Hello,

We are a start-up, and three mountain rescue teams are waiting for our first aircraft. We need an electric fixed-wing surveillance UAV that two people can carry to a launch site, send up without a runway and repair from a small box of spares. After the first units we expect about 20 a year, with changes from batch to batch.

It should be about 2,900 mm in span and 1,820 mm long, and at most 300 mm high at rest with its wings level. Packed, no piece may exceed 1.1 m. We want 5.6 kg ready to fly with battery and camera, but without payload. It must carry 1.2 kg when thrown by hand and 3.7 kg from our launch ramp. The ramp's shuttle pushes from behind with a cross-bar 3 mm thick and 10 mm wide, at up to 660 N. Design for 4 g in flight at full load.

The drive should give 600 W for the climb, from 22.2 V packs that suit our chargers. With 1.2 kg aboard we need 90 minutes at about 50 km/h, with picture and control out to 10 km.

The steerable camera must see from the horizon ahead to straight down, and to both sides. Its window must not meet the ground on landing, which will be on grass. Payload boxes measure up to 170 x 60 x 60 mm and take 1 A at 12 V. Expect light rain and 35 °C.

Our maker is a small plastics and light-metal workshop. It does no composite lay-up and has no steel moulds.

Regards

The designer's answer:

**What the launch asks for**

The structure has to answer for the heaviest launch. I expect about 6.1 kg ready to fly, so 3.7 kg of payload makes 9.8 kg. The ramp's 660 N then means 660 / (9.8 × 9.81) = 6.9 g. At 4 g, less the wing's own weight, I take 165 N of lift on each half wing, acting 620 mm from the middle. For a hard landing I hold the equipment at 10 g.

The wing has about 0.61 m² with its tips. At 50 km/h and 7.3 kg it needs a lift coefficient of 72 / (118 × 0.61) = 1.0, which is high but flyable. At 9.8 kg it has to cruise nearer 60 km/h. Flaps inboard of the ailerons slow it for the throw and the landing: at a coefficient of 1.6, 7.3 kg flies at about 39 km/h.

**Where the propeller can go**

The camera needs the nose, so a propeller there loses. One at the tail's end would put the motor more than a metre behind the balance point. I put it behind the wing on a pylon, pushing, with its shaft 160 mm above the pod's axis. The 330 mm disc clears the top of the boom by 28 mm. The high thrust line costs trim: 26 N × 0.16 m is 4.2 N m, or about 3.5 N of download at the tail.

Thrown by hand, the aircraft carries this propeller past the thrower's arm, so the autopilot must be set to hold the motor still until it has felt the throw and the disc is clear, and nobody throws the aircraft without that setting. That costs height just after the throw, and the throwing tests must show how much.

A flat tailplane on this low boom would drag in the grass. Two panels raised 36° each rise out of it, and two servos steer them in pitch and yaw. The blades fold when the controller brakes the motor, which brings the height with level wings down to the nacelle's top at 242 mm, or to about 252 mm if the blades' yoke stops near upright.

The motor turns the propeller through a 4.4:1 planetary gear. At 8,000 rpm it gives 0.6 N m steadily and by my estimate 0.72 N m at the controller's 35 A limit, which is 603 W at the shaft.

**A wing that comes apart**

The wing parts 35 mm and 700 mm from the middle. The longest wing piece is an outer panel with its joiner, about 875 mm. The boom parts at a collar, so the pod is 958 mm long without its nose and 1,062 mm with it.

A 14 mm solid carbon rod joins the inner panels. At the wing bolts it bends under 165 N × 608 mm = 100 N m, and π × 14³ / 32 = 269 mm³ gives 372 MPa. A rod of 6061 aluminium in that size would yield at about 276 MPa. Outboard of the joiner, the 18 x 14.1 mm carbon spar sees 77 N m and 215 MPa. The outer joint needs a 4.5° bend, which carbon rod can't be given in this shop. There I use aluminium tube, 14 mm with a 1.5 mm wall: about 25 N m on 167 mm³ gives 150 MPa.

The skins are formed ABS, 0.45 mm thick, bonded to a fluted foam core. Printed nylon skins of 0.9 mm would weigh about 0.76 kg instead of 0.40 kg. Nylon is kept for the more intricate pieces: the wing centre, ribs, tips and servo frames.

**Reaching the battery and the payload**

The payload must sit at the balance point so that changing it doesn't upset the trim, and that lies under the wing pylon, where no hatch can open. So battery, payload and electronics ride on one plywood drawer. With the nose off, two plugs undone and two M4 screws out, it slides forward on aluminium rails. The battery alone lifts out through the top hatch. At 10 g a loaded drawer of 6.1 kg pulls with 600 N, or 300 N on each screw.

The drawer plugs itself in at the back. Its connector needs 65 N to mate. The other half floats on a carrier in front of two springs of 4.4 N/mm, pressed in by 10 mm, which give 88 N together. Two guide pins align it first.

The bay is 193 mm long. Over a width of 60 mm, the frames leave 73 mm above the drawer's floor.

**A camera that hides before landing**

A ball hung under the pod would be the first thing to hit the ground. I set the ball inside the nose's outline and lean its pan axis 18° forward at the top. Turned aft, the window then goes wholly behind the cover's lip, and the ball's nylon back faces the grass.

Each axis has a small gear motor with 0.045 N m steadily and a 4:1 spur stage, for about 0.17 N m at 90°/s. The springs that take up gear play use at most 0.094 N m on the pan and 0.059 N m on the tilt. The rest is for the brush seal and the bearings. Paired 6800 bearings carry the pan, and a 686 on each side carries the tilt.

**Moving the surfaces**

The flap is the hardest to move. At 70 km/h and 30°, 232 Pa × 0.65 m × 0.06² m² × 0.5 gives 0.27 N m. Its servo gives 0.5 N m, and with the flap fully down the linkage leaves about 0.32. The ailerons need about 0.13 N m and have 0.7. The tail surfaces need far less than their 0.34.

**Making twenty a year**

Without steel moulds, moulded housings are out, and printed nylon lets a bracket change between batches. The pod is two formed ABS shells with laser-cut plywood frames. Foam is routed, and the few round metal fittings are turned. The booms are bought carbon tube, notched and drilled by hand, which is slow but bearable at this number. Motors, servos, radios, autopilot and battery are bought.

All the frames but the rear one are threaded on the rails first, which lines them up, and then bonded between the shells. A polycarbonate skid covers the belly seam. The wing panels close around spar, core and servo frames. Servos come out through covers under the wing.

**Leads, heat and rain**

Wing leads run behind the foam core to keyed plugs at each joint. Tail leads run inside the boom. The camera's lead passes through the hollow pan spindle and has slack, so the nose can be drawn off before it is unplugged. The motor has a 40 A fuse and an arming plug of its own, so it can be dead while everything else is tested.

The video transmitter sits in heat paste on an aluminium plate under the drawer. I estimate its case at 80 °C on a 35 °C day, which is close to its limit and must be tested. Bare metal that hot burns a hand that steadies the drawer, so a printed nylon grille beneath the plate keeps the hand 5 mm away from it. The rack's four screws clamp the grille, with their heads sunk in its feet, and the plate ends 2 mm short of the drawer's end; the case is out of that hand's way, inside the rack that carries the boards. The payload's two rear bolts touch the plate and get as hot, so they go in from below and have button heads, 2.2 mm high, which stay 2.8 mm inside the grille's holes. The test must be run with the grille fitted because it hinders cooling. Cooling air enters under the wing's nose over a weir with two drains.

**Against the brief**

- Span and length: met, at about 2,900 and 1,820 mm.
- Height at rest: met with level wings, about 252 mm at most with the blades folded. A blade left open and upright reaches 389 mm, which misses the limit, so it must be folded by hand, after which its own weight keeps it down; the buyer must be asked whether that will do. When the aircraft leans on one wing tip the other stands at about 430 mm.
- Packed length: met, 1,062 mm at most.
- Carrying by two: met, at 9.8 kg with full payload, or 4.9 kg each.
- Repair from a small box: not shown. Panels, wing servos and blades unscrew, and the tail servos can be prised out of their silicone, but the skid is bonded; a spares list has to be drawn up.
- Mass: missed. I estimate 6.1 kg against 5.6, because ABS, foam and nylon are heavier than laminate and the battery is also needed as nose weight. This must be settled before the design is released: will the buyer accept 6.1 kg with the smaller payloads below, or should we take 0.5 kg out, beginning at the tail, where each gram saved also spares nose weight, at the price of a redesign and perhaps some endurance? The model that follows has nothing taken out yet.
- Payload: the bay and drawer are sized for 3.7 kg, but the extra mass goes on top. To keep the launch masses that the brief adds up to, payload falls to 0.7 kg by hand and 3.2 kg from the ramp. A throw at 7.3 kg is to be tested, but first the speed that a thrower gives a dummy must be measured, and the height lost on the way to 39 km/h worked out.
- Ramp: the hook's mouth, 4 mm high in a 12 mm slot, takes the cross-bar, which pushes 3.5 mm below two M3 bolts that stand 9 mm apart. Each bolt takes √(330² + 257²) = 418 N and bears on the 2 mm hook at 70 MPa, where 304 steel yields at about 205. Before the first ramp launch, the bonds around it are to be warmed to 35 °C and pull-tested at 1.5 × 660 = 990 N, because a hook that tears out would send the aircraft off the ramp out of control.
- 4 g: spars and joiners hold in bending, with 150 MPa against aluminium's 276 and at most 372 against the 1,000 or so of pultruded carbon. Whether the 14 mm rod's end, pressing with 96.5 N m / 0.12 m = 0.8 kN, splits the spar tube is still to be worked out; the complete wing is to be load-tested.
- 600 W at 22.2 V: not shown for the climb. The 603 W at the 35 A limit leave nothing to spare and assume that 78% of 777 W reaches the shaft. Power and heating are to be measured with this propeller; if they fall short, the motor must change. Steadily the drive gives 0.6 N m × 838 rad/s = 503 W.
- 90 minutes: to be tested. With a glide ratio of 12 and a drive efficiency of 0.55, 7.3 kg takes about 150 W, plus 25 W for electronics. That is 264 Wh of the pack's 355.
- 10 km link: to be tested. The two aerials stand about a metre apart, in the motor pylon and the tail.
- Camera view: met for the line of sight, from 12° above the horizon ahead to 2° past straight down, and to both sides. At wide zoom the cover's edge may show in the picture, which is to be tested. The window is covered for landing.
- Payload box and its 12 V supply: met, with the room given above and about 2.1 A drawn of 3 A (payload 1, transmitter 0.4, camera and stalled gimbal motors 0.7), though few boxes of that size will weigh 3.7 kg.
- Rain and 35 °C: to be tested.

design.py (build123d, millimetres) builds the pieces and their assembly, and ends with product, the parts list, where each made piece names the folder of its shop programs. Its other words: bodies: what moves as one, the first standing still; joins: how the copies of a body hold; joints: a tree, each at 0 in the pose drawn; stops: copies that meet at the end of a range; loops: pins that close a linkage; couples: gears, screws, belts and cables; springs: their two ends; cables: drawn only; order: each copy with the way it comes from, and how far; show: about six seconds of the product at work; bends: pressed aside as the other moves; in_place: wound, tied or threaded where it sits; yearly: how many are made in a year; spec: the ratings, loads, sizes and flows of such a product; drives: what moves each axis; tools: tool points with their payload; balances: it walks, flies, swims or balances; unit: two parts of one bought reducer or screw. Part 1 of 5:

FILE: design.py
"""Alcore a hand-launched electric surveillance glider with a pusher propeller, a V-tail and a camera in its nose.
x runs along the left wing, y aft from the nose, z up. Pod pieces are drawn about the pod's axis, wing and tail pieces about their hinge lines."""

import math
from collections import namedtuple
from functools import cache

from build123d import *


SPAN, LENGTH = 2900, 1820
SIDES = (1, -1)  # left, right
HANDS = {1: "left", -1: "right"}
FIT = 0.1  # on the diameter of a machined seat
BOND = 0.15  # glue line against a formed, sintered or laser-cut face
BOND_FIT = 2 * BOND  # on the diameter of a sintered or laser-cut seat
PLAY = 0.5  # across what slides in a sintered or laser-cut slot
SEAM = 0.08  # half of the glue line between two formed shells
SLIP = 0.02  # on the diameter of a seat that retaining compound holds
PILOT = 1.7  # for 2.2 thread-forming screws
M3_CLEAR, M3_INSERT, M4_CLEAR, M4_INSERT, M5_CLEAR, M5_INSERT = 3.4, 4, 4.5, 5, 5.5, 6

POD_R, POD_WALL = 62, 1.2
POD_INSIDE = POD_R - POD_WALL - BOND
NOSE_END, TAPER_Y, STERN_Y = 116, 520, 760
KEEL_R, CROWN_R = 16, 7  # foot and top of the stern
FRAME_T, FRAME_BORE, FRAME_TAB, FRAME_FLOOR, FRAME_LIP = 4, 104, 11, -43, -26
BELLY_FRAME_YS, FRAME_YS, DOCK_Y, REAR_FRAME_Y = (250, 340), (430, 498), 630, 660
FRAME_TOP, REAR_FRAME_TOP = 72, 120
SADDLE_SLOT, MOTOR_SLOT, SLOT_W, SLOT_R = (409, 550), (628, 706), 13, 2  # in the pod's back, under the pylons
WEEP_SLOT, HOOK_SLOT = (184, 196, 5.6), (455, 498, 12)  # in the belly: from, to, width
HATCH_Y, HATCH_L, HATCH_W, HATCH_R = 249, 256, 96, 8  # the battery lifts straight out through it
GASKET_T, GASKET_SQUEEZE, GASKET_ANGLE, GASKET_OPEN, GASKET_END = 3, 0.9, 48, 42, 13
HATCH_SCREW_YS, HATCH_POST_D = [HATCH_Y - way * (HATCH_L - GASKET_END) / 2 for way in SIDES], 8
HATCH_SLOT_L = 4.8  # the front screw locates the hatch; the rear one stands in a slot, which its head covers
HATCH_FRAME_YS, HATCH_FRAME_ANGLE = (NOSE_END + 2, HATCH_Y + HATCH_L / 2 + 6), GASKET_ANGLE + 9
GASKET_R = POD_R - POD_WALL - GASKET_T + GASKET_SQUEEZE
GPS_Y, GPS_D, GPS_H = 218, 25, 8
ARMING_Y, ARMING_ANGLE, ARMING_D = 236, 21, 16
NOSE_SCREW_Y, NOSE_SCREW_ANGLES, NOSE_LAP, RING_LAP, NOSE_KEY = 110, (0, 140, 220), 11, 13, (3, 59.3)  # key: width, inner radius
SKID_YS, SKID_R, SKID_ANGLE, SKID_T, SKID_TAIL, CHIN_RAMP = (NOSE_END + 0.5, 750), POD_R + 0.05, 14, 1.5, 5, 14
AXIS_Z = SKID_R + SKID_T  # the aircraft lies on its skid
HOOK_Y, HOOK_T, HOOK_ROOF, HOOK_EXIT, HOOK_BOLT_Z, HOOK_BOLT_YS, KEEL_W = 463, 2, -48, 36, -54, (439, 448), 11
WING_PYLON = (388, 606, 24)  # nose, tail, half width
WING_PYLON_FLARE = ((44, 14.5), (52, 10), (60, 5.5), (68, 2), (76, 0.3), (84, 0), (92, 0))  # height, growth
FOOT_LAND, FOOT_OUT = 0.9, 0.3  # the wing pylon's flare ends in a land, so far outside its foot
MOTOR_PYLON = (622, 754, 10)
MOTOR_PYLON_FLARE = ((48, 12), (56, 9), (64, 5), (72, 2), (82, 0.4), (94, 0), (110, 0), (128, 0), (145, 0), (160, 0))
PITOT_D, PITOT_L, PITOT_OUT, STATIC_Y, STATIC_D, HOSE_D, HOSE_AT = 3, 30, 20, 200, 6, 4, (22, -50)
INLET, INLET_Z = (20, 3.5), 122  # cooling air for the motor
POD_INLET, POD_INLET_Z, WEIR_Z, WEIR_T, DRAIN_D = (16, 9), 69.5, 75, 1, 3  # cooling air for the pod, under the wing's nose
OUTLET_Y, OUTLET_Z, OUTLET_D, HOOD_R, HOOD_NOSE, HOOD_TAIL, HOOD_WALL = 646, 5, 10, 7, 13, 7, 1  # a hooded vent behind the boards, on each flank

# Equipment
Shell = namedtuple("Shell", "pitch flange body mouth")  # between its screws; widths of flange, rear body and the plug's mouth
WING_SHELL, DOCK_SHELL = Shell(25, 12.5, 10, 8.3), Shell(61.1, 15.4, 12.8, 11.1)  # D-shells E and D to IEC 60807
DSUB_FLANGE, DSUB_SHELL, DSUB_MATED, DSUB_BACK = 0.8, 6.1, 6.6, 6.5
DSUB_GAP = DSUB_MATED + 2 * DSUB_FLANGE  # between the faces that carry a mated pair
TRAY_Z, TRAY_T, TRAY_W, TRAY_YS, DOCK_Z = -31, 3, 80, (NOSE_END + 1, DOCK_Y - DSUB_GAP), -22
DOCK_FLOAT, DOCK_PLAY, CARRIER, CARRIER_ARMS, CARRIER_TAB = 2, 0.5, (68, 18), (86, 12), (10, 3, 20)  # the dock's plug floats so far each way, along the pod and across it
GUIDE_X, GUIDE_Z, GUIDE_D, GUIDE_L, GUIDE_OUT, GUIDE_FUNNEL = 39, DOCK_Z + (CARRIER[1] - CARRIER_ARMS[1]) / 2, 4, 20, 12, 7
DOCK_SPRING_X, DOCK_SPRING_D, DOCK_SPRING_WIRE, DOCK_SPRING_COILS, DOCK_SPRING_FREE, DOCK_STEM_D = 38, 8, 1.1, 10, 29, 4.6
DOCK_SPRING_Y = DOCK_Y + FRAME_T + DOCK_FLOAT + CARRIER_TAB[1]
DOCK_SPRING_L = REAR_FRAME_Y - FRAME_T / 2 - DOCK_SPRING_Y
RAIL, RAIL_WALL, RAIL_YS = 6, 1.2, (NOSE_END + 5, DOCK_Y + FRAME_T)
RAIL_X, RAIL_Z = (TRAY_W + PLAY) / 2 + RAIL_WALL, TRAY_Z - TRAY_T - RAIL_WALL + RAIL / 2  # the middle of its back
TRAY_SCREW_X, TRAY_SCREW_Z, TRAY_BOSS_D, EAR_T, EAR_R = 47, -27, 11, 9, 58.3  # the drawer is clamped to the nose ring beside the rails, in line with its load
BATTERY, BATTERY_Y = (65, 190, 76), 231  # it balances the aircraft at a third of the mean chord
BATTERY_YS = (BATTERY_Y - BATTERY[1] / 2, BATTERY_Y + BATTERY[1] / 2)
STOP_H, STOP_SCREW_X, STOP_YS, FINGER, TENON, TENON_X = 14, 30, (BATTERY_YS[0] - 6, BATTERY_YS[1] + 5), (20, 11), (12, 5), 19
STRAP_W, STRAP_T, STRAP_YS, HANDLE_LEG, HANDLE_RISE = 20, 1, (180, 282), 60, 6
STRAP_SLOT = (2.5, STRAP_W + PLAY)
PAYLOAD_BAY, WALL, WALL_TOP, GUSSET_XS, GUSSET_FOOT = (350, 543), 2.5, 25, (36.5, 38.5), -25  # the payload bay lies about the balance point
PAYLOAD_Y, PAYLOAD_GRID, PAYLOAD_STRAPS = sum(PAYLOAD_BAY) / 2, (50, 40, 2, 4), (66, 80)  # M4 holes; slots for two straps
PAYLOAD_SOCKET, PAYLOAD_NOSE, PAYLOAD_SOCKET_AT = (12, 5, 8), (9, 3, 4), (-20, 12)
XT60_PLUG, XT60_SOCKET, XT60_NOSE, XT60_PITCH = (15.6, 8.2, 16), (15.6, 8.2, 16), (13.4, 6, 7.5), 7.2
PLUGS_X, PLUGS_Y, PLUGS_Z = 21, 338, 16  # three stand upright in a row under the hatch, with a finger's room on both sides of each
FUSE, FUSE_PITCH = (50, 14, 20), 40
FUSE_Y = PAYLOAD_BAY[0] - WALL - PLAY - FUSE[1] / 2
# Every lead under the tray lies in a closed duct: from, to, middle, width inside
MAIN_DUCT, NOSE_DUCT = (BATTERY_YS[1] - 5, PAYLOAD_BAY[1] + 15, 0, 26), (TRAY_YS[0] + 2, BATTERY_YS[1] - 5, -10.5, 5)
DUCT_DEEP, DUCT_WALL, DUCT_FLANGE, DUCT_RAMP = 6, 0.8, 2.5, 7
FEED_YS, RISER_YS = (BATTERY_YS[1], BATTERY_YS[1] + 18), (PAYLOAD_BAY[1] - 16, PAYLOAD_BAY[1] + 10)  # the leads pass through the tray here
BOARD, BOARD_T, BOARD_Y, BOARD_Z = (72, 74), 1.6, 606, -8
BOARD_HOLES = [(x, y) for y in (-32, 8) for x in (-31, 31)]
POWER_PORTS = {"video": (-22.8, -31.5), "gimbal": (-13.2, -31.5), "supply": (-0.5, -24), "throttle": (11, -31.5), "payload": (20.8, -30.7), "autopilot": (19, -23),
               "serial": (-22, -27), "wing": (-17.5, -19.5), "tail": (1, -19.5)}
XT30_PITCH, PORT_Z, PORT_DEEP, BEND = 5, 2.5, 8, 3.2  # a lead meets its plug so far off the board and behind its pins; leads bend at so many diameters
STANDOFF_H, STANDOFF_STUD, SHELF_T = 25, 6, 2
SHELF_Z = BOARD_Z + BOARD_T + STANDOFF_H + SHELF_T
AUTOPILOT, AUTOPILOT_Y, AUTOPILOT_PITCH, DAMPER_H = (44, 66, 15), 600, 7.5, 6
DAMPERS = [(x, AUTOPILOT_Y + y) for y in (-24, 24) for x in (-16, 16)]
AIRSPEED, AIRSPEED_AT, HOSE_XS = (24, 10, 14), (18.5, 6), (15, 20)  # the middle of its underside; total and static pressure
RADIO, RADIO_X, RADIO_Y, RADIO_PITCH, RADIO_JACK = (20, 40, 12), 24.5, 575, 28, (3.5, 3, 9.5)  # MMCX jack: diameter, length, height
GRILLE_DEEP, GRILLE_T, GRILLE_FOOT, GRILLE_LAP = 5, 1.2, 2, 2  # under the heat plate; its feet are so thick under the screws' heads, and it laps the plate's ends
HEAT_PLATE_W, HEAT_PLATE_T, HEAT_PLATE_YS = 2 * RADIO_X + RADIO[0], 1.5, (PAYLOAD_Y + 52, TRAY_YS[1] - GRILLE_LAP)  # under the tray, from behind the payload's rear strap
VIDEO_AERIAL, VIDEO_AERIAL_AT, MODEM_AERIAL, MODEM_AERIAL_X = (7, 60), (698, 66), (3.5, 160), 140  # a metre apart, in the motor pylon and in the left tail panel
CONTROLLER, CONTROLLER_Y = (26, 50, 12), 580

# Sections: per cent of the chord, upper and lower ordinate; the last but one row is the hinge line.
WING_SECTION = ((0, 0, 0), (1.25, 1.9, -1.5), (2.5, 2.75, -2), (5, 4, -2.5), (10, 5.7, -2.9), (20, 7.6, -2.95), (30, 8.3, -2.7),
                (40, 8.2, -2.35), (50, 7.5, -2), (60, 6.4, -1.65), (75, 4.2, -1.13), (100, 0.25, -0.25))
TAIL_SECTION = ((0, 0, 0), (1.25, 1.6, -1.6), (2.5, 2.2, -2.2), (5, 3, -3), (10, 3.9, -3.9), (20, 4.8, -4.8), (30, 5, -5),
                (40, 4.8, -4.8), (50, 4.25, -4.25), (70, 2.8, -2.8), (100, 0.55, -0.55))
WING_Y, WING_Z, INCIDENCE = 380, 91, 3  # the leading edge
ROOT_CHORD, TIP_CHORD = 240, 160
CENTRE_X, BREAK_X, OUTER_L, DIHEDRAL, WEDGE = 35, 700, 600, 4.5, 2.5
TIP_L, TIP_RISE = 153, 8
TIP_ROWS = ((0, 160, 0), (0.25, 151, -2), (0.5, 137, -5), (0.7, 120, -9), (0.85, 99, -14), (0.95, 72, -21), (1, 40, -31))  # share of its length, chord, sweep
SKIN, TIP_WALL, CENTRE_WALL, COVER_T = 0.45, 0.9, 0.9, 0.9
TIP_SKID = ((1, 0), (1, -1.8), (26, -7.4), (36, -7.4), (38, 0))  # y, z: it meets the ground before a lowered aileron does
LINING = SKIN + BOND
SPAR_Y, SPAR_Z, SPAR_D, JOINER_D, JOINER_IN, JOINER_R = -85, 6, 18, 14, 120, 100
JOINER_WALL, SLEEVE_D, SLEEVE_L, OUTER_SPAR_END, LEAD_IN = 1.5, 16, 200, 400, 0.8
END_RIB_T, WEB_T = 10, 2
CORE_NOSE, CORE_REAR, CORE_ROOF, CORE_CORNER = 2.5, -27, 2, 3.5  # behind the leading edge; the leads run between its rear and the web
FLUTE_D, FLUTE_YS, OUTER_FLUTE_ENDS = 12, (-36, -51, -66, -104, -119, -134, -149, -164), (OUTER_L, OUTER_L, OUTER_L, OUTER_L, 450, 300, 150)
PIN_Y, PIN_Z, PIN_D, PIN_L, PITCH_PLAY = -155, 3.5, 4, 20, 1.2  # the play lies along the chord, so that only the spar locates that way
PLUG_Y, PLUG_Z, PLUG, PLUG_NOSE = -14, 4, (16, 7, 10), (12, 4, 5)
LOCK_Y, LOCK_Z, LOCK, LOCK_HOLE, LOCK_SEAT, LOCK_HEAD = -130, 2, (10, 22, 3), 4.5, -5.2, 6.5
BOLT_X, BOLT_ROWS, BOLT_GRIP = 12, ((-130, -7.6), (-62, -5.6)), 23  # y, top of the insert
BOLT_RIB_T = 2  # two ribs carry the lift from the joiner's sleeve to the bolts' bosses
DSUB_Y, DSUB_Z = -30, -8.7

# Control surfaces and their linkages
HINGE_GAP, TAPE_W, TAPE_T = 0.6, 14, 0.2
FACING, WING_EDGE, TAIL_EDGE, END_GAP, CORE_EDGE = 0.3, 0.8, 1.2, 1, 1
FLAP_FROM, AILERON_SHORT = 10, 80  # fixed trailing edge: the lowered flap clears the pod, the aileron the ground
HORN_T, HORN_Y, HORN_LEAD, HORN_R, LINK_PIN, LINK_HOLE = 2, 10, 9.5, 2.6, 1.5, 1.55
CLEVIS_L, CLEVIS_FORK, CLEVIS_D = 16, 9, 4
SERVO_GAP, SERVO_LUG = 3.5, 3.5  # arm to case, case to lug screw
WINDOW, WINDOW_R, WINDOW_X, WINDOW_Y = (56, 54), 4, 14, -47
SERVO_FRAME, SERVO_FOOT, SERVO_WALL = (71, 48), 13, 1.2
COVER_SCREW_X, COVER_PLAY = 24.5, 0.35

# Boom and tail. With the nose and the rear boom off, the pod is under a metre long
BOOM_Z, BOOM_D, BOOM_BORE, BOOM_Y, BOOM_NOTCH = -46, 25, 23, 656, 4
BOOM_SCREW_L, CONE_SEAT, BOOM_KEY, BOOM_KEY_Z, CLOCK_PIN = 8, 4.4, (3, 22), -9, (2, 4)
COLLAR_Y, COLLAR_L, COLLAR_D, SOCKET_D, SOCKET_L, SPIGOT_L, SPIGOT_BORE, BOOM_LAP = 1050, 24, 29, 19, 80, 66, 15, 40
BLOCK_Y, BLOCK_D = 1598, 26
TAIL_Y, TAIL_Z, TAIL_ANGLE, STUB_L = 1698, -38, 36, 16  # where the two hinge lines meet
TAIL_ROOT, TAIL_TIP, TAIL_L = 135, 78, 322
TAIL_TIP_ROWS = ((0, 78, 0), (8, 71, -1), (14, 57, -4), (18, 32, -11))  # length, chord, sweep
TAIL_WALL, RUDDERVATOR_WALL, TAIL_COVER_T = 0.8, 0.8, 1.05
TAIL_RODS = ((-70, 3.5, 6, 130), (-12, 2, 3, 70))  # y, stagger, diameter, length
TAIL_REAM, ROD_SEAT = 13, 0.05  # a main rod bears in this many diameters of its hole; play of the reamed seats that rods are bonded in
TAIL_ROD_ROOT, TAIL_LOCK_Y, TAIL_LOCK_SEAT, TAIL_LEAD_Y, LEAD_SLOT = -8, -48, -4.5, -28, (9, 4)
TAIL_COVER, TAIL_COVER_AT, TAIL_COVER_SCREWS = (34, 35), (31, -43), ((17.5, -56), (44, -36))
BAY_Y, BAY_L, BAY_H = 1760, 44, 13

# Propeller drive, measured aft from the gearbox's face
MOTOR_Y, MOTOR_Z, NACELLE_D, NACELLE_Y = 753, 160, 36, 618
MOTOR_D, MOTOR_L, GEARBOX_D, GEARBOX_L, GEAR_RATIO = 32, 62, 28, 29, 4.4
RING_Y, RING_L, RING_BORE = 650, 32, 32.5
MOUNT_L, MOUNT_WALL, MOUNT_PCD, MOUNT_PILOT, LUG_W, LUG_DROP, LUG_FILLET = 20, 3, 20, 12, 5, 32, 3.5
LUG_BOLT_DROP, LUG_BOLT_ZS, CRADLE_W, WASHER = 26, (-14, -3), 13, (7, 3.2, 0.5)
SHAFT_D, SHAFT_L, SHAFT_FLAT = 6, 21, 2.5
DRIVER_D, DRIVER_Z, YOKE_Z, SET_SCREW_ZS, DRIVE_PIN_X, DRIVE_PIN_D = 18, 6, 26, (10.5, 17), 6.5, 2
STUD_D, STUD_L, STUD_PITCH, STUD_THREAD = 8, 20, 1.25, 11
YOKE, FOLD_X, ROOT_R, ROOT_T, ROOT_PLAY, YOKE_CORNER, RELIEF_R = (54, 15, 12), 21, 5.5, 8, 0.1, 2, 1.5
SPINNER_D, SPINNER_L, SPINNER_DRILL, SPINNER_TAP = 24, 26, 15, 11
TOMMY_D, TOMMY_Z, SPOT_D, SPOT_X = 2.5, 20, 4, 6.2  # the hole for a tommy bar, between two spot faces
PROP_D, PROP_PITCH = 330, 200
BLADE_ROWS = ((42, 17, 5), (60, 24, 3.6), (85, 27, 3), (115, 24, 2.4), (145, 17, 1.7), (PROP_D / 2, 7, 1))  # radius, chord, thickness

# Gimbal, about the centre of the nose ball, looking toward -y
# Its pan axis leans forward at the top, so that half a turn takes the whole pane behind the cover's lip
PAN_LEAN, PAN_STOW, PAN_STOP_RS, PAN_STOP_Z = 18, 170, (29, 35), 37.5
BALL_R, BALL_WALL, BALL_GAP, BALL_TOP, BROW_Z, LIP_Y, LIP_R, BRUSH_W, BRUSH_SWEEP = 58, 1.5, 2, 41.5, 23, 70, 30, 3, 0.3  # a brush shuts the gap all round
PANE_R, PANE_T, PANE_MIDDLE, PANE_END, PANE_BORE = 56.8, 1, 67.5, 23.5, 100  # its middle is so far from the ball's pole; it ends at a plane, so far from the centre
PIP_ANGLE, PIP_R, PIP_H = 299 + PAN_LEAN, 6, 1.3
MODULE, GEAR_TEETH, PINION_TEETH, BACKLASH, GEAR_W = 0.6, 80, 20, 0.08, 3.5
GEAR_CENTRES = MODULE * (GEAR_TEETH + PINION_TEETH) / 2
YOKE_ZS, YOKE_HALF, YOKE_YS, YOKE_NOTCH = (26, 30), 33, (-19, 37), (34, -11.5)  # the notch clears the raised camera
LEDGE, BALL_SCREW_R, BALL_SCREW_ANGLES = (26, 8, 2.5), 29.5, (55, 180, 340)  # inner radius, width, thickness
PAN_GEAR_Z, PAN_LIP, PAN_LIP_D, PAN_BARREL, PAN_SCREW_R, DECK_Z, DECK_T = 31, 1.5, 16, 32, 12.8, 42.5, 4
PAN_BEARING, TILT_BEARING = (10, 19, 5, 12.9), (6, 13, 5, 8.2)  # bore, outside, width, inner ring
PAN_SEAT_D, TILT_SEAT_D = PAN_BEARING[1] + SLIP, TILT_BEARING[1] + SLIP
SPINDLE_D, SPINDLE_BORE, SPINDLE_FLANGE, SPINDLE_TOP, CLIP_GROOVE = 12, 6, (18, 1.5), 45, (9.6, 1.1)  # groove for DIN 471
# A torsion spring on each axis keeps spur pair and gearbox on one flank: 31 to 94 N mm on the pan, 30 to 59 on the tilt
Torsion = namedtuple("Torsion", "wire radius coils pitch hand legs hooks preload")  # hooks: along the axis from each leg; preload: degrees that it is wound up to be hooked in
PAN_SPRING, TILT_SPRING = Torsion(0.9, 20, 5, 1.1, 1, (28, 3), (-5, 5), 170), Torsion(0.8, 7, 6, 1, -1, (12, 30), (-4, -5), 110)
HOOK_R, HOOK_HOLE, SPRING_LIFT, TILT_STUB = 2, 1.2, 1.2, (11, 8)
# The bracket hangs in rubber at three points round the gimbal's centre of mass: a grommet on a pin in front, two buffers behind
GROMMET, GROMMET_AT, GROMMET_PIN_OUT, GROMMET_WINDOW = (4, 6, 9, 1.5), (-34, 39.5), 3, 7.5  # bore, groove, flange, thickness of panel and flanges; y, z
BUFFER, BUFFER_Y, BUFFER_R, BUFFER_ANGLE, BUFFER_BOSS = (8, 8, 5, 3.2), 41.5, 59.4, 35, (9, 5.5)  # diameter, height, stud, depth of its thread
NOSE_PLUG, NOSE_PLUG_NOSE, NOSE_PLUG_Y, NOSE_PLUG_Z = (10, 5, 8), (7, 3, 4), BALL_R + BUFFER_Y + BUFFER_BOSS[0] / 2, 51
CHEEK_X, CHEEK_OUT, CRADLE_X, TILT_MOTOR_ANGLE = 23.2, 29, 22.7, -35
TILT_RANGE, TILT_STOP_RS, TILT_STOP_W, TILT_FINGER, TILT_LUG = (-102, 2), (18, 21.5), 4, 6, 16  # the last two in degrees
AXLE_D, AXLE_IN, AXLE_FLAT, AXLE_HEAD, TILT_GEAR_X, AXLE_OUT, MAGNET = 5, 16.5, 1.7, 8, 30, 33, (6, 2.5)
CAMERA, CAMERA_BACK, LENS_L, CAMERA_SCREW_X, CRADLE_T = (32, 32, 40), 10, 48, 10, 2.5
GIMBAL_BOARD, GIMBAL_BOARD_X = (34, 38), 36
GIMBAL_BOARD_HOLES = ((-13.5, -15.5), (13.5, 15.5))
GIMBAL_PORTS = {"supply": (11, 3), "camera": (11, -7), "pan": (4, 13), "tilt": (-8, 13)}
MOTOR_SEAT, MOTOR_PILOT = 1.6, 4.05  # wall under a gear motor's screws; the milled seat of its boss, which sets the mesh
GEAR_MOTOR_MICRO_W = 12  # width
GEAR_MOTOR_MICRO_H = 10  # thickness over the flats
GEAR_MOTOR_MICRO_GEARS = 9  # gearbox length
GEAR_MOTOR_MICRO_CAN = 15  # motor length behind the gearbox
GEAR_MOTOR_MICRO_BACK = 32  # length behind the front, terminals or encoder included
GEAR_MOTOR_MICRO_SHAFT = 3  # shaft diameter
GEAR_MOTOR_MICRO_FLAT = 2.5  # shaft over its flat
GEAR_MOTOR_MICRO_SHAFT_L = 10  # shaft length from the front
GEAR_MOTOR_MICRO_BOSS = 4  # boss round the shaft, diameter
GEAR_MOTOR_MICRO_BOSS_H = 0.8  # boss height
GEAR_MOTOR_MICRO_APART = 9  # the two M1.6 threads, centre to centre
GEAR_MOTOR_MICRO_ENCODER = 12  # width of the encoder's board, 0 without

UP = (Align.CENTER, Align.CENTER, Align.MIN)
DOWN = (Align.CENTER, Align.CENTER, Align.MAX)
AFT, ABEAM, OVER = Rot(-90, 0, 0), Rot(0, 90, 0), Rot(180, 0, 0)  # turn a piece's z to +y, +x and -z


def tan(degrees):
    return math.tan(math.radians(degrees))


def polar(radius, degrees):
    return radius * math.cos(math.radians(degrees)), radius * math.sin(math.radians(degrees))


def twin(place, side):
    """The same place on the left (1) or the right (-1) of the aircraft."""
    plane = Plane(place)
    origin, x_dir, z_dir = (Vector(side * v.X, v.Y, v.Z) for v in (plane.origin, plane.x_dir, plane.z_dir))
    return Location(Plane(origin, x_dir=x_dir * side, z_dir=z_dir))


def both(*places):
    """Each place on the left, then on the right."""
    return [twin(place, side) for place in places for side in SIDES]


def handed(shape, side):
    with BuildPart() as piece:
        add(shape)
        if side < 0:
            mirror(about=Plane.YZ, mode=Mode.REPLACE)
    return piece.part


def across(y):
    """The plane across the pod at y, with x and z as its axes; its normal points forward."""
    return Plane.XZ.offset(-y)


# ---------------------------------------------------------------- sections of wing and tail

Panel = namedtuple("Panel", "section root tip length")
INNER = Panel(WING_SECTION, ROOT_CHORD, ROOT_CHORD, BREAK_X - CENTRE_X)
OUTER = Panel(WING_SECTION, ROOT_CHORD, TIP_CHORD, OUTER_L)
TAIL = Panel(TAIL_SECTION, TAIL_ROOT, TAIL_TIP, TAIL_L)


def chord_at(panel, x):
    return panel.root + (panel.tip - panel.root) * x / panel.length


@cache
def surface(section, chord, side, inset=0.0):
    """Points (y, z) of the upper (1) or lower (-1) side from the nose to the hinge line, which is y = 0."""
    rows = [Vector(row[0], row[side]) for row in section]
    roots, run_out = [math.sqrt(row.X) for row in rows[:-1]], rows[-1] - rows[-2]
    curve = Edge.make_spline(rows[:-1], [Vector(0, rows[1].Y / roots[1]), run_out * (2 * roots[-1] / run_out.X)], parameters=roots, scale=False)
    points = []
    for k in range(21):
        at, way = curve.position_at((k / 20) ** 2), curve.tangent_at((k / 20) ** 2)
        points.append((round((at.X - rows[-2].X) * chord / 100 + side * inset * way.Y * (k < 20), 5), round(at.Y * chord / 100 - side * inset * way.X, 5)))
    return points


def curve_through(points):
    """Every section's curve has the same knots, so that lofts between them run straight."""
    return Edge.make_spline([Vector(point) for point in points], parameters=[k * k for k in range(21 - len(points), 21)])


def height(panel, x, y, side, inset=0.0):
    points = surface(panel.section, chord_at(panel, x), side, inset)
    (y0, z0), (y1, z1) = next(pair for pair in zip(points, points[1:]) if pair[1][0] >= y - 1e-6)
    return z0 + (z1 - z0) * (y - y0) / (y1 - y0)


def foil(section, chord, inset=0.0, whole=False, blunt=0):
    """A section up to the hinge line, or whole; blunt leaves the first points of a hollow's nose off."""
    upper, lower = (surface(section, chord, side, inset)[blunt:] for side in SIDES)
    tail = []
    if whole:
        aft, top, bottom = ((b - a) * chord / 100 for a, b in zip(section[-2], section[-1]))
        share = min(1, (upper[-1][1] - lower[-1][1] - 0.6) / (bottom - top)) if inset else 1
        tail = [(aft * share, upper[-1][1] + top * share), (aft * share, lower[-1][1] + bottom * share)]
    with BuildSketch() as outline:
        with BuildLine():
            add(curve_through(upper))
            Polyline(upper[-1], *tail, lower[-1])
            add(curve_through(lower))
            if blunt:
                Line(lower[0], upper[0])
        make_face()
    return outline.sketch


@cache
def panel_body(panel, x0, x1, inset=0.0, whole=False, blunt=0):
    with BuildPart() as body:
        for x in (x0, x1):
            with BuildSketch(Plane.YZ.offset(x)):
                add(foil(panel.section, chord_at(panel, x), inset, whole, blunt))
        loft(ruled=True)
    return body.part


# ---------------------------------------------------------------- where things lie

POD = Pos(0, 0, AXIS_Z)
WING_ON_POD = Pos(0, WING_Y, WING_Z) * Rot(-INCIDENCE, 0, 0) * Pos(0, ROOT_CHORD * WING_SECTION[-2][0] / 100, 0)
WING = POD * WING_ON_POD
OUTER_ON_BREAK = Pos(0, 0, SPAR_Z) * Rot(0, -DIHEDRAL, 0) * Pos(WEDGE, 0, -SPAR_Z)
INNER_AT = WING * Pos(CENTRE_X, 0, 0)
BREAK_AT = WING * Pos(BREAK_X, 0, 0)
OUTER_AT = BREAK_AT * OUTER_ON_BREAK
TAIL_ON_BOOM = Pos(0, TAIL_Y, TAIL_Z - BOOM_Z) * Rot(0, -TAIL_ANGLE, 0) * Pos(STUB_L, 0, 0)
BOOM = POD * Pos(0, 0, BOOM_Z)
TAIL_AT = BOOM * TAIL_ON_BOOM
DRIVE_ON_POD = Pos(0, MOTOR_Y, MOTOR_Z) * AFT
DRIVE = POD * DRIVE_ON_POD
LEAN, DROOP = Rot(PAN_LEAN, 0, 0), Rot(-PAN_LEAN, 0, 0)  # at a tilt of 0 and panned ahead, the camera looks straight down
NOSE = POD * Pos(0, BALL_R, 0)
DECK = NOSE * LEAN
BALL = DECK * Rot(0, 0, PAN_STOW)

Servo = namedtuple("Servo", "length tall thick front arm lugs")  # front: from the output to the case's forward end
WING_SERVO, TAIL_SERVO = Servo(30, 30, 10, 9, 14, True), Servo(23.5, 17, 8, 17.5, 12, False)
Horn = namedtuple("Horn", "tab deep drop")
WING_HORN, TAIL_HORN = Horn(14, 5, 9.5), Horn(10, 2.5, 6.5)
# face: the side that carries the hinge; bevel: of the nose; x, y: the servo's arm; travel: trailing edge down is positive; span: along the panel; edge: thickness at the rear
Control = namedtuple("Control", "name panel place face bevel servo horn x y rod travel span edge")
FLAP = Control("flap", INNER, INNER_AT, -1, 9, WING_SERVO, WING_HORN, INNER.length / 2 - WINDOW_X, -53, 35, (-5, 30), (FLAP_FROM, INNER.length), WING_EDGE)
AILERON = Control("aileron", OUTER, OUTER_AT, 1, 23, WING_SERVO, WING_HORN, 286, -53, 35, (-20, 12), (0, OUTER_L - AILERON_SHORT), WING_EDGE)
RUDDERVATOR = Control("ruddervator", TAIL, TAIL_AT, 1, 31, TAIL_SERVO, TAIL_HORN, 18, -41, 20, (-25, 25), (0, TAIL_L), TAIL_EDGE)
CONTROLS = (FLAP, AILERON, RUDDERVATOR)


def slope(control, side):
    """Of the upper or lower face of a control surface, degrees."""
    hinge, edge = control.panel.section[-2:]
    return math.degrees(math.atan2(edge[side] - hinge[side], edge[0] - hinge[0]))


def wedge_angle(control):
    return slope(control, -1) - slope(control, 1)


def width(control, x):
    return chord_at(control.panel, x) * (1 - control.panel.section[-2][0] / 100) * math.hypot(1, tan(slope(control, control.face)))


def hinge_line(control):
    """In the panel: x along the hinge, y along the chord."""
    z0, z1 = (height(control.panel, x, 0, control.face) for x in (0, control.panel.length))
    return Pos(0, 0, z0) * Rot(0, math.degrees(math.atan2(z0 - z1, control.panel.length)), 0)


def hinge_face(control):
    """In the panel: x along the hinge, y along the face that carries the tape."""
    return hinge_line(control) * Rot(slope(control, control.face), 0, 0)


def wedge(control, x, inset, edge):
    """Corners (y, z) of a control surface's section under its facings, up to where it is edge thick."""
    lean, rise, into = tan(control.bevel), tan(wedge_angle(control)), -control.face
    thin = control.edge - inset * math.hypot(1, rise)
    top = (thin + (width(control, x) - HINGE_GAP) * rise) / (1 + rise * lean)
    rear = width(control, x) - (edge + inset - thin) / rise
    return [(HINGE_GAP + inset * lean, into * inset), (rear, into * inset), (rear, into * (inset + edge)), (HINGE_GAP + top * lean, into * top)]


def servo_bed(control):
    """In the panel: on the servo's axis, in the plane of its arm."""
    z = height(control.panel, control.x, control.y, -1) + control.servo.thick / 2 + 2 - height(control.panel, control.x, 0, control.face)
    return hinge_line(control) * Pos(control.x, control.y, round(z if control.servo.lugs else z - 0.5, 1))


def servo_at(control):
    return control.place * servo_bed(control) * Rot(0, -90, 0)


def horn_seat(control):
    """On the control surface's underside, where the horn's tab begins."""
    if control.face < 0:
        return Pos(control.x, HORN_Y, 0)
    return Pos(control.x, HORN_Y, -control.edge - (width(control, control.x) - HORN_Y) * tan(wedge_angle(control))) * Rot(wedge_angle(control), 0, 0)


def link_ends(control):
    """The two clevises: each about its pin, with z toward the other."""
    arm = (control.place * servo_bed(control) * Pos(0, 0, -control.servo.arm)).position
    horn = (control.place * hinge_face(control) * horn_seat(control) * Pos(0, -HORN_LEAD, -control.horn.drop)).position
    axis, run = Plane(control.place * hinge_line(control)).x_dir, (horn - arm).normalized()
    return Location(Plane(arm, x_dir=axis, z_dir=run)), Location(Plane(horn, x_dir=axis, z_dir=-run))


def lug_seats(servo):
    """In the servo's bed: under its two lugs, looking down."""
    return [Pos(SERVO_GAP + servo.tall / 2, y, -0.75) * OVER for y in (-servo.front - SERVO_LUG, servo.length - servo.front + SERVO_LUG)]


def cover_seats(control):
    """In the panel: on the outside of the servo cover, looking down."""
    spots = [(control.x + WINDOW_X + way * COVER_SCREW_X, WINDOW_Y) for way in SIDES] if control.servo.lugs else TAIL_COVER_SCREWS
    return [Pos(x, y, height(control.panel, x, y, -1) + 0.1) * OVER for x, y in spots]


# ---------------------------------------------------------------- pod

def pod_radii(y, inset=0.0):
    """Radius and centre height of the belly's and of the back's arc: the round pod closes to an upright wedge."""
    share = max(0, (y - TAPER_Y) / (STERN_Y - TAPER_Y)) ** 2
    belly, back = (POD_R + (r - POD_R) * share for r in (KEEL_R, CROWN_R))
    return (belly - inset, belly - POD_R), (back - inset, POD_R - back)


FLANK_LEAN = math.degrees(math.asin((KEEL_R - CROWN_R) / (2 * POD_R - KEEL_R - CROWN_R)))


def pod_section(y, inset):
    (belly, low), (back, high) = pod_radii(y, inset)
    (x0, z0), (x1, z1) = polar(belly, FLANK_LEAN), polar(back, FLANK_LEAN)
    with BuildSketch() as section:
        with BuildLine():
            ThreePointArc((-x0, low + z0), (0, low - belly), (x0, low + z0))
            Line((x0, low + z0), (x1, high + z1))
            ThreePointArc((x1, high + z1), (0, high + back), (-x1, high + z1))
            Line((-x1, high + z1), (-x0, low + z0))
        make_face()
    return section.sketch


def pod_points(y, inset, count=32):
    """Steps round the pod at y, from its right side; they close up where it turns tightly."""
    (belly, low), (back, high) = pod_radii(y, inset)
    lower, upper = (belly + POD_R) * math.radians(90 + FLANK_LEAN), (back + POD_R) * math.radians(90 - FLANK_LEAN)
    flank = (high - low) * math.cos(math.radians(FLANK_LEAN))
    half = []
    for k in range(count + 1):
        run = (lower + flank + upper) * k / count
        along = min(max(run - lower, 0), flank)
        share = along / flank if flank > 1e-9 else 0
        angle = math.degrees(min(run, lower) / (belly + POD_R) + max(run - lower - flank, 0) / (back + POD_R)) - 90
        x, z = polar(belly + (back - belly) * share, angle)
        half.append((x, low + (high - low) * share + z))
    ring = half + [(-x, z) for x, z in half[-2:0:-1]]
    return ring[-count // 2:] + ring[:-count // 2]


@cache
def pod_body(inset=0.0, past=0.0):
    with BuildPart() as body:
        for k in range(29):
            y = NOSE_END - past + (STERN_Y - NOSE_END + 2 * past) * k / 28
            with BuildSketch(across(y)):
                with BuildLine():
                    add(Edge.make_spline([Vector(p) for p in pod_points(y, inset)], periodic=True, parameters=list(range(65))))
                make_face()
        loft()
    return body.part


def sector(inner, outer, angle):
    """A piece of the pod's ring about its top, angle to each side."""
    with BuildSketch() as arc:
        Circle(outer)
        Circle(inner, mode=Mode.SUBTRACT)
        Polygon((0, 0), polar(2 * outer, 90 - angle), polar(2 * outer, 90 + angle), align=None, mode=Mode.INTERSECT)
    return arc.sketch


def back_openings():
    with BuildSketch() as openings:
        with Locations((0, HATCH_Y)):
            RectangleRounded(HATCH_W, HATCH_L, HATCH_R)
        for y0, y1 in (SADDLE_SLOT, MOTOR_SLOT):
            with Locations((0, (y0 + y1) / 2)):
                RectangleRounded(SLOT_W, y1 - y0, SLOT_R)
    return openings.sketch


def belly_openings():
    with BuildSketch() as openings:
        for y0, y1, wide in (WEEP_SLOT, HOOK_SLOT):
            with Locations((0, (y0 + y1) / 2)):
                RectangleRounded(wide, y1 - y0, SLOT_R)
    return openings.sketch


ARMING_ON_POD = Pos(0, ARMING_Y, 0) * Rot(0, 90 - ARMING_ANGLE, 0) * Pos(0, 0, POD_R)
STATIC_PORTS = [Pos(0, STATIC_Y, 0) * Rot(0, 0, turn) * Pos(POD_R, 0, 0) * ABEAM for turn in (0, 180)]  # one on each flank, so that sideslip cancels


def on_flank(y, z):
    """On the flat of the pod's left flank, with y aft and z outward."""
    def point(y, z):
        (belly, low), _ = pod_radii(y)
        x0, z0 = polar(belly, FLANK_LEAN)
        return Vector(x0 - (z - low - z0) * tan(FLANK_LEAN), y, z)

    down, aft = point(y, z - 1) - point(y, z + 1), point(y + 1, z) - point(y - 1, z)
    return Location(Plane(point(y, z), x_dir=down, z_dir=down.cross(aft)))


OUTLETS = both(on_flank(OUTLET_Y, OUTLET_Z) * Pos(0, 0, SEAM))


@cache
def pod_half():
    with BuildPart() as shell:
        add(pod_body())
        add(pod_body(POD_WALL, 2), mode=Mode.SUBTRACT)
        split(bisect_by=Plane.YZ.offset(SEAM))
        extrude(back_openings(), amount=2 * POD_R, mode=Mode.SUBTRACT)
        extrude(belly_openings(), amount=-2 * POD_R, mode=Mode.SUBTRACT)
        with Locations(STATIC_PORTS[0]):
            Hole(STATIC_D / 2, 5)
        with Locations(OUTLETS[0]):
            Hole(OUTLET_D / 2, 5)
    return shell.part


def make_pod_shell_left():
    with BuildPart() as shell:
        add(pod_half())
        with Locations(ARMING_ON_POD):
            Hole(ARMING_D / 2, 5)
    return shell.part


def make_pod_shell_right():
    return handed(pod_half(), -1)


def make_air_outlet():
    def hood(inset):
        with BuildPart() as body:
            with BuildSketch():
                Ellipse(HOOD_NOSE - inset, HOOD_R - inset, rotation=90)
                Rectangle(HOOD_R, HOOD_NOSE, align=(Align.MIN, Align.MAX), mode=Mode.INTERSECT)
                Rectangle(HOOD_R - inset, HOOD_TAIL + inset, align=Align.MIN)
            revolve(axis=Axis.Y, revolution_arc=-180)
            split(bisect_by=Plane.XY.offset(inset))
        return body.part

    with BuildPart() as outlet:
        add(hood(0))
        add(hood(HOOD_WALL), mode=Mode.SUBTRACT)  # its mouth faces aft
        Cylinder((OUTLET_D - BOND_FIT) / 2, POD_WALL, align=DOWN)  # spigot in the shell
        Hole(OUTLET_D / 2 - HOOD_WALL, POD_WALL)
    return outlet.part


def rail_seats():
    """Both rails are threaded through every frame but the rear one before the shells close, and so line these frames up."""
    with BuildSketch() as seats:
        with Locations(*[(side * (RAIL_X - RAIL / 2), RAIL_Z) for side in SIDES]):
            Rectangle(RAIL + BOND_FIT, RAIL + BOND_FIT)
    return seats.sketch


def make_rail():
    with BuildPart() as rail:
        with BuildSketch(Plane.XY):
            Rectangle(RAIL, RAIL, align=(Align.CENTER, Align.MIN))
            with Locations((0, RAIL_WALL)):
                Rectangle(RAIL - 2 * RAIL_WALL, RAIL, align=(Align.CENTER, Align.MIN), mode=Mode.SUBTRACT)
        extrude(amount=RAIL_YS[1] - RAIL_YS[0])
    return rail.part


def make_pod_frame():
    with BuildSketch() as opening:
        Circle(FRAME_BORE / 2)
        with Locations((0, FRAME_LIP)):
            Rectangle(FRAME_BORE, FRAME_BORE, align=(Align.CENTER, Align.MAX), mode=Mode.SUBTRACT)
        with Locations((0, FRAME_FLOOR)):
            RectangleRounded(2 * (RAIL_X - RAIL), 30, 4, align=(Align.CENTER, Align.MIN))
    with BuildPart() as frame:
        with BuildSketch(Plane.XZ):
            Circle(POD_INSIDE)
            Rectangle(FRAME_TAB, FRAME_TOP, align=(Align.CENTER, Align.MIN))
            add([opening.sketch, rail_seats()], mode=Mode.SUBTRACT)
            with Locations(*[(side * HOSE_AT[0], HOSE_AT[1]) for side in SIDES]):
                Circle((HOSE_D + PLAY) / 2, mode=Mode.SUBTRACT)
        extrude(amount=FRAME_T / 2, both=True)
    return frame.part


def make_belly_frame():  # carries the rails and backs the skid
    with BuildPart() as frame:
        add(make_pod_frame())
        split(bisect_by=Plane.XY.offset(FRAME_LIP + 12), keep=Keep.BOTTOM)
    return frame.part


def carrier_outline(play):
    with BuildSketch() as outline:
        for size, z in ((CARRIER, DOCK_Z), (CARRIER_ARMS, GUIDE_Z)):
            with Locations((0, z)):
                Rectangle(size[0] + 2 * play, size[1] + 2 * play)
    return outline.sketch


def make_dock_frame():  # the tray's socket meets the airframe's harness here
    with BuildSketch() as opening:  # for the cooling air and the rear of the boards
        add(pod_section(DOCK_Y + FRAME_T, 9))
        with Locations((0, GUIDE_Z)):
            Rectangle(BOARD[0] + 3, 2 * POD_R, align=(Align.CENTER, Align.MIN), mode=Mode.INTERSECT)
    with BuildPart() as frame:
        with BuildSketch(Plane.XZ):
            add(pod_section(DOCK_Y + FRAME_T, POD_WALL + BOND))
            add([opening.sketch, rail_seats(), carrier_outline(DOCK_PLAY)], mode=Mode.SUBTRACT)
            with Locations((0, HOSE_AT[1] + 2)):
                SlotOverall(54, 12, mode=Mode.SUBTRACT)
        extrude(amount=-FRAME_T)
    return frame.part


GUIDES = [Pos(side * GUIDE_X, TRAY_YS[1], GUIDE_Z) * AFT for side in SIDES]
DOCK_SPRINGS = [Pos(side * DOCK_SPRING_X, DOCK_SPRING_Y, DOCK_Z) * AFT for side in SIDES]
TRAY_SOCKET = Pos(0, TRAY_YS[1], DOCK_Z) * AFT * Rot(0, 0, 90)
DOCK_PLUG = TRAY_SOCKET * Pos(0, 0, DSUB_GAP) * Rot(0, 180, 0)
DSUB_SCREWS, DOCK_SCREWS = ([Pos(0, way * shell.pitch / 2, 0) for way in SIDES] for shell in (WING_SHELL, DOCK_SHELL))


def make_dock_carrier():  # its pins find the rack, and its springs press its shoulders on the rack, which sets the contacts' depth
    with BuildPart() as carrier:
        extrude(across(TRAY_YS[1]) * carrier_outline(0), amount=TRAY_YS[1] - DOCK_SPRING_Y)
        with Locations(DOCK_PLUG):
            Box(2 * CARRIER[1], CARRIER[0] + 2 * DOCK_PLAY, DSUB_GAP, align=UP, mode=Mode.SUBTRACT)  # between the shoulders
            Box(DOCK_SHELL.body + PLAY, DOCK_SHELL.pitch - 5.5, 3 * DSUB_BACK, mode=Mode.SUBTRACT)
            with Locations(*DOCK_SCREWS):
                Hole(PILOT / 2, 8)
        with Locations(*[(side * (CARRIER_ARMS[0] - CARRIER_TAB[0]) / 2, DOCK_SPRING_Y, GUIDE_Z) for side in SIDES]):
            Box(*CARRIER_TAB, align=(Align.CENTER, Align.MAX, Align.CENTER))  # with the drawer out, these tabs lie on the dock frame
        with Locations(*DOCK_SPRINGS):
            Cylinder(DOCK_STEM_D / 2, DOCK_SPRING_L + FRAME_T + DOCK_FLOAT, align=UP)
        chamfer(carrier.edges().group_by(Axis.Y)[-1], 0.5)
        with Locations(*[spring * Pos(0, -DOCK_SPRING_D - 2, 0) for spring in DOCK_SPRINGS]):
            Cylinder(2, DOCK_SPRING_L - DOCK_FLOAT, align=UP)  # these meet the rear frame before the springs close up
        with Locations(*GUIDES):
            Cylinder((GUIDE_D + BOND_FIT) / 2, GUIDE_L - GUIDE_OUT, align=UP, mode=Mode.SUBTRACT)
    return carrier.part


def make_dock_spring():
    return tube(DOCK_SPRING_D, DOCK_SPRING_D - 2 * DOCK_SPRING_WIRE, DOCK_SPRING_L)


def make_rear_frame():
    with BuildPart() as frame:
        with BuildSketch(Plane.XZ):
            add(pod_section(REAR_FRAME_Y + FRAME_T / 2, POD_WALL + BOND))
            Rectangle(FRAME_TAB, REAR_FRAME_TOP, align=(Align.CENTER, Align.MIN))
            with Locations((0, BOOM_Z)):
                Circle((BOOM_D + BOND_FIT) / 2, mode=Mode.SUBTRACT)
            with Locations((0, BOOM_Z + BOOM_BORE / 2 - 1)):
                Rectangle(BOOM_NOTCH - FIT, 5, align=(Align.CENTER, Align.MIN))  # the boom's notch stops on this tab, which clocks it
            with Locations((0, 11)):
                RectangleRounded(66, 74, 28, mode=Mode.SUBTRACT)  # cooling air
            with Locations(*[(side * DOCK_SPRING_X, DOCK_Z) for side in SIDES]):
                Circle(DOCK_STEM_D / 2 + DOCK_PLAY, mode=Mode.SUBTRACT)  # the dock's springs bear round these holes
        extrude(amount=FRAME_T / 2, both=True)
    return frame.part


def make_stern_post():
    with BuildPart() as post:
        add(pod_body(POD_WALL + BOND, 2))
        split(bisect_by=across(STERN_Y - 12), keep=Keep.BOTTOM)
        split(bisect_by=across(STERN_Y))
        with BuildSketch(across(STERN_Y)):
            with Locations((0, BOOM_Z)):
                Circle((BOOM_D + BOND_FIT) / 2)
            with Locations((0, -12), (0, 32)):
                SlotOverall(38, 9, rotation=90)  # the cooling air leaves here
        extrude(amount=13, mode=Mode.SUBTRACT)
        with BuildSketch(across(STERN_Y - 1.5)):  # hollow from the front, above the boom's seat
            add(pod_section(STERN_Y, POD_WALL + BOND + 1.2))
            with Locations((0, BOOM_Z + BOOM_D / 2 + 2)):
                Rectangle(2 * POD_R, POD_R, align=(Align.CENTER, Align.MAX), mode=Mode.SUBTRACT)
        extrude(amount=13, mode=Mode.SUBTRACT)
    return post.part


NOSE_SCREWS, NOSE_PAD = [Pos(0, NOSE_SCREW_Y, 0) * Rot(0, angle, 0) for angle in NOSE_SCREW_ANGLES], POD_INSIDE - 0.1
TRAY_SCREWS = [Pos(side * TRAY_SCREW_X, TRAY_YS[0], TRAY_SCREW_Z) * AFT * OVER for side in SIDES]


def nose_key(play):
    with BuildSketch() as key:
        with Locations((0, play - NOSE_KEY[1])):
            Rectangle(NOSE_KEY[0] + play, POD_R - POD_WALL / 2 - NOSE_KEY[1] + play, align=(Align.CENTER, Align.MAX))
    return key.sketch

def make_nose_ring():
    mouth, inner = TRAY_YS[0], RAIL_X - RAIL
    with BuildPart() as seats:  # of the rails, with a funnel that leads the tray in
        with BuildSketch(across(mouth)):
            with Locations(*[(side * (inner + 15), (FRAME_FLOOR + FRAME_LIP) / 2) for side in SIDES]):
                Rectangle(30, FRAME_LIP - FRAME_FLOOR)
            with Locations(*[(side * (TRAY_SCREW_X + 10), TRAY_SCREW_Z) for side in SIDES]):
                SlotCenterToCenter(20, TRAY_BOSS_D)  # the drawer's ears are clamped to these
            Circle(POD_INSIDE - 1, mode=Mode.INTERSECT)
        extrude(amount=mouth - NOSE_END - RING_LAP)
        extrude(across(RAIL_YS[0]) * rail_seats(), amount=-RING_LAP, mode=Mode.SUBTRACT)
        for y, flare in ((mouth, 2), (RAIL_YS[0], 0)):
            with BuildSketch(across(y)):
                with Locations((0, RAIL_Z)):
                    Rectangle(TRAY_W + PLAY + 2 * flare, RAIL - 2 * RAIL_WALL + 2 * flare)
        loft(mode=Mode.SUBTRACT)
    with BuildPart() as ring:
        with BuildSketch(across(NOSE_END)):
            Circle(POD_INSIDE)
            Circle(POD_INSIDE - 1.6, mode=Mode.SUBTRACT)
        extrude(amount=-RING_LAP)
        with BuildSketch(across(NOSE_END)):  # spigot for the nose cover
            Circle(POD_INSIDE - 2 * BOND)
            Circle(POD_INSIDE - 1.6, mode=Mode.SUBTRACT)
        extrude(amount=NOSE_LAP)
        chamfer(ring.faces().sort_by(Axis.Y)[0].outer_wire().edges(), 0.5)
        with BuildSketch(across(NOSE_END)):
            Circle(POD_INSIDE - 1)
            Circle(POD_INSIDE - 4, mode=Mode.SUBTRACT)
            with Locations((0, TRAY_Z - TRAY_T - PLAY)):
                Rectangle(2 * POD_R, STOP_H + TRAY_T + 2 * PLAY, align=(Align.CENTER, Align.MIN), mode=Mode.SUBTRACT)  # the ears pass
        extrude(amount=1.5, both=True)
        extrude(across(HATCH_FRAME_YS[0] - BOND) * sector(GASKET_R - 2, POD_R, HATCH_FRAME_ANGLE + 0.2), amount=-RING_LAP, mode=Mode.SUBTRACT)
        extrude(across(NOSE_END) * nose_key(PLAY), amount=NOSE_LAP, mode=Mode.SUBTRACT)
        add(seats.part)
        with BuildSketch(across(mouth)):  # this web ties the two seats together
            Circle(POD_INSIDE - 1)
            with Locations((0, FRAME_FLOOR)):
                Rectangle(2 * POD_R, 2 * POD_R, align=(Align.CENTER, Align.MIN), mode=Mode.SUBTRACT)
        extrude(amount=-WALL)
        with Locations(*TRAY_SCREWS):
            Hole(M4_INSERT / 2, 10)
        with Locations(*[place * Pos(0, 0, NOSE_PAD) for place in NOSE_SCREWS]):
            Cylinder(4, 6, align=DOWN)  # these three pads centre the cover
            Hole(M3_INSERT / 2, 6)
    return ring.part


def nose_body(inset):
    """A sphere over the camera ball that swells to the pod's radius."""
    dome, run = BALL_R + BALL_GAP + POD_WALL, NOSE_END - SEAM - BALL_R
    swell = (run ** 2 + POD_R ** 2 - dome ** 2) / (2 * (POD_R - dome))
    x, y = polar(dome - inset, -math.degrees(math.asin(run / (swell - dome))))
    with BuildPart() as body:
        with BuildSketch():
            with BuildLine():
                RadiusArc((0, BALL_R - dome + inset), (x, BALL_R + y), inset - dome)
                RadiusArc((x, BALL_R + y), (POD_R - inset, BALL_R + run), inset - swell)
                Polyline((POD_R - inset, BALL_R + run), (0, BALL_R + run), (0, BALL_R - dome + inset))
            make_face()
        revolve(axis=Axis.Y)
    return body.part.rotate(Axis.Y, 90)


def ball_opening(growth):
    """Seen from the side: what the nose cover leaves bare, or that much more."""
    with BuildPart() as opening:
        with BuildSketch(Plane.YZ):
            with Locations((LIP_Y + growth, BROW_Z + growth)):
                RectangleRounded(150, 150, LIP_R + growth, align=Align.MAX)
        extrude(amount=POD_R + 1, both=True)
    return opening.part


# About the ball's centre: under the head plate of each buffer, looking out; on the rear face of the grommet's panel, looking aft
BUFFERS = [Pos(0, BUFFER_Y, 0) * Rot(0, side * BUFFER_ANGLE, 0) * Pos(0, 0, BUFFER_R) for side in SIDES]
GROMMET_SEAT = Pos(0, *GROMMET_AT) * AFT
BUFFER_GRIP = 2.2  # of the cover, under a screw's head


def make_nose_cover():
    with BuildPart() as fittings:
        with Locations(*[Pos(0, BALL_R, 0) * buffer for buffer in BUFFERS]):
            Cylinder(BUFFER[0] / 2 + 1, BUFFER_GRIP, align=UP)
        with Locations(Pos(0, BALL_R, 0) * GROMMET_SEAT * Pos(0, 0, GROMMET_PIN_OUT)):
            Cylinder(GROMMET[0] / 2, 20, align=DOWN)  # carries the front of the pan bracket
            chamfer(fittings.edges().filter_by_position(Axis.Y, 0, BALL_R).group_by(Axis.Y)[-1], 0.6)
            with Locations((0, 0, -GROMMET_PIN_OUT - 2 * GROMMET[3] - BALL_GAP)):
                Cone(5, GROMMET[0] / 2, 12, align=DOWN)
        extrude(across(NOSE_END - PLAY) * nose_key(0), amount=NOSE_LAP - PLAY)
        add(nose_body(POD_WALL / 2), mode=Mode.INTERSECT)
    with BuildPart() as chin:  # a shoe that carries the skid forward, and rises to the lip
        with BuildSketch(Plane.YZ):
            lip = BALL_R + BALL_GAP + POD_WALL / 2
            Polygon((LIP_Y, -lip), (LIP_Y, -lip - POD_WALL), (LIP_Y + CHIN_RAMP, -AXIS_Z), (NOSE_END - SEAM, -AXIS_Z), (NOSE_END - SEAM, -lip), align=None)
        revolve(axis=Axis.Y)
        extrude(across(LIP_Y) * Rot(0, 0, 180) * sector(BALL_R, 2 * POD_R, SKID_ANGLE), amount=LIP_Y - NOSE_END, mode=Mode.INTERSECT)
        add(nose_body(POD_WALL / 2), mode=Mode.SUBTRACT)
    with BuildPart() as cover:
        add(nose_body(0))
        add([nose_body(POD_WALL), ball_opening(0)], mode=Mode.SUBTRACT)
        add([fittings.part, chin.part])
        with Locations(*[Pos(0, BALL_R, 0) * buffer * Pos(0, 0, BUFFER_GRIP) for buffer in BUFFERS]):
            Hole(M3_CLEAR / 2, 3)
            Cylinder(3.1, 2, align=UP, mode=Mode.SUBTRACT)
        with Locations(*[place * Pos(0, 0, POD_R) for place in NOSE_SCREWS]):
            Hole(M3_CLEAR / 2, 3)
    return cover.part


HATCH_POSTS = [Pos(0, y - HATCH_Y, POD_R - POD_WALL - 0.1) for y in HATCH_SCREW_YS]


def make_hatch_frame():
    with BuildPart() as frame:
        for end, angle in ((HATCH_FRAME_YS[1], HATCH_FRAME_ANGLE), (WING_PYLON[0], 8)):  # its tab laps the shells' seam as far as the pylon
            with BuildSketch(across(HATCH_FRAME_YS[0] - HATCH_Y)):
                add(sector(GASKET_R - 1.2, POD_INSIDE, angle))
            extrude(amount=HATCH_FRAME_YS[0] - end)
        with BuildSketch(Plane.XZ):
            add(sector(GASKET_R, POD_R, GASKET_ANGLE + 0.5))
        extrude(amount=HATCH_L / 2, both=True, mode=Mode.SUBTRACT)
        with BuildSketch(Plane.XZ):
            add(sector(GASKET_R - 8, POD_R, GASKET_OPEN))
        extrude(amount=HATCH_L / 2 - GASKET_END, both=True, mode=Mode.SUBTRACT)
        with Locations(*HATCH_POSTS):  # they set the gasket's squeeze, and their holes are blind
            Cylinder(HATCH_POST_D / 2, 8, align=DOWN)
            Hole(M3_INSERT / 2, 6.5)
    return frame.part


def make_hatch_gasket():  # at its free thickness
    with BuildPart() as gasket:
        with BuildSketch(Plane.XZ):
            add(sector(GASKET_R, GASKET_R + GASKET_T, GASKET_ANGLE))
        extrude(amount=HATCH_L / 2 - 0.5, both=True)
        with BuildSketch(Plane.XZ):
            add(sector(GASKET_R - 1, POD_R, GASKET_OPEN))
        extrude(amount=HATCH_L / 2 - GASKET_END, both=True, mode=Mode.SUBTRACT)
        with Locations(*HATCH_POSTS):
            Hole((HATCH_POST_D + PLAY) / 2, 5)
    return gasket.part


def make_hatch():
    with BuildPart() as hatch:
        with BuildSketch(Plane.XZ):
            add(sector(POD_R - POD_WALL, POD_R, HATCH_FRAME_ANGLE))
        extrude(amount=HATCH_L, both=True)
        with BuildSketch():
            RectangleRounded(HATCH_W - 2 * PLAY, HATCH_L - 2 * PLAY, HATCH_R - PLAY)
        extrude(amount=POD_R + 1, mode=Mode.INTERSECT)
        with Locations((0, GPS_Y - HATCH_Y, POD_R + 0.5)):
            Cylinder(GPS_D / 2, 3.2, align=DOWN)  # level pad for the aerial
            Hole(3, 5)
        Cylinder(POD_R - POD_WALL, HATCH_L, rotation=(90, 0, 0), mode=Mode.SUBTRACT)
        with BuildSketch(Plane.XZ):  # two webs and three ribs keep it on the gasket between its screws
            with Locations(*[(side * 11, 53.5) for side in SIDES]):
                Rectangle(2, 20, align=(Align.CENTER, Align.MIN))
            Circle(POD_R - POD_WALL / 2, mode=Mode.INTERSECT)
        extrude(amount=HATCH_L / 2 - GASKET_END - 2, both=True)
        with BuildSketch(*[across(k * HATCH_L / 4) for k in (-1, 0, 1)]):
            add(sector(POD_R - 6, POD_R - POD_WALL / 2, GASKET_OPEN - 1.5))
        extrude(amount=0.8, both=True)
        with Locations(HATCH_POSTS[0]):
            Hole(M3_CLEAR / 2, 3)
        with BuildSketch(HATCH_POSTS[1]):
            SlotOverall(HATCH_SLOT_L, M3_CLEAR, rotation=90)
        extrude(amount=3, both=True, mode=Mode.SUBTRACT)
    return hatch.part


def skid_plan(half):
    """It laps the belly's seam from end to end, and narrows with the keel."""
    edge = [(half, SKID_YS[0]), (half, TAPER_Y), (SKID_TAIL, SKID_YS[1])]
    with BuildSketch() as plan:
        Polygon(*edge, *[(-x, y) for x, y in edge[::-1]], align=None)
        fillet(plan.vertices().group_by(Axis.Y)[-1], SKID_TAIL - 1)
        add(belly_openings(), mode=Mode.SUBTRACT)
    return plan.sketch


def make_skid():
    with BuildPart() as skid:
        with BuildSketch(Plane.XZ):
            add(sector(SKID_R, SKID_R + SKID_T, 2 * SKID_ANGLE), rotation=180)
        extrude(amount=-STERN_Y)
        extrude(skid_plan(polar(SKID_R + SKID_T / 2, SKID_ANGLE)[1]), amount=-2 * POD_R, mode=Mode.INTERSECT)
    return skid.part
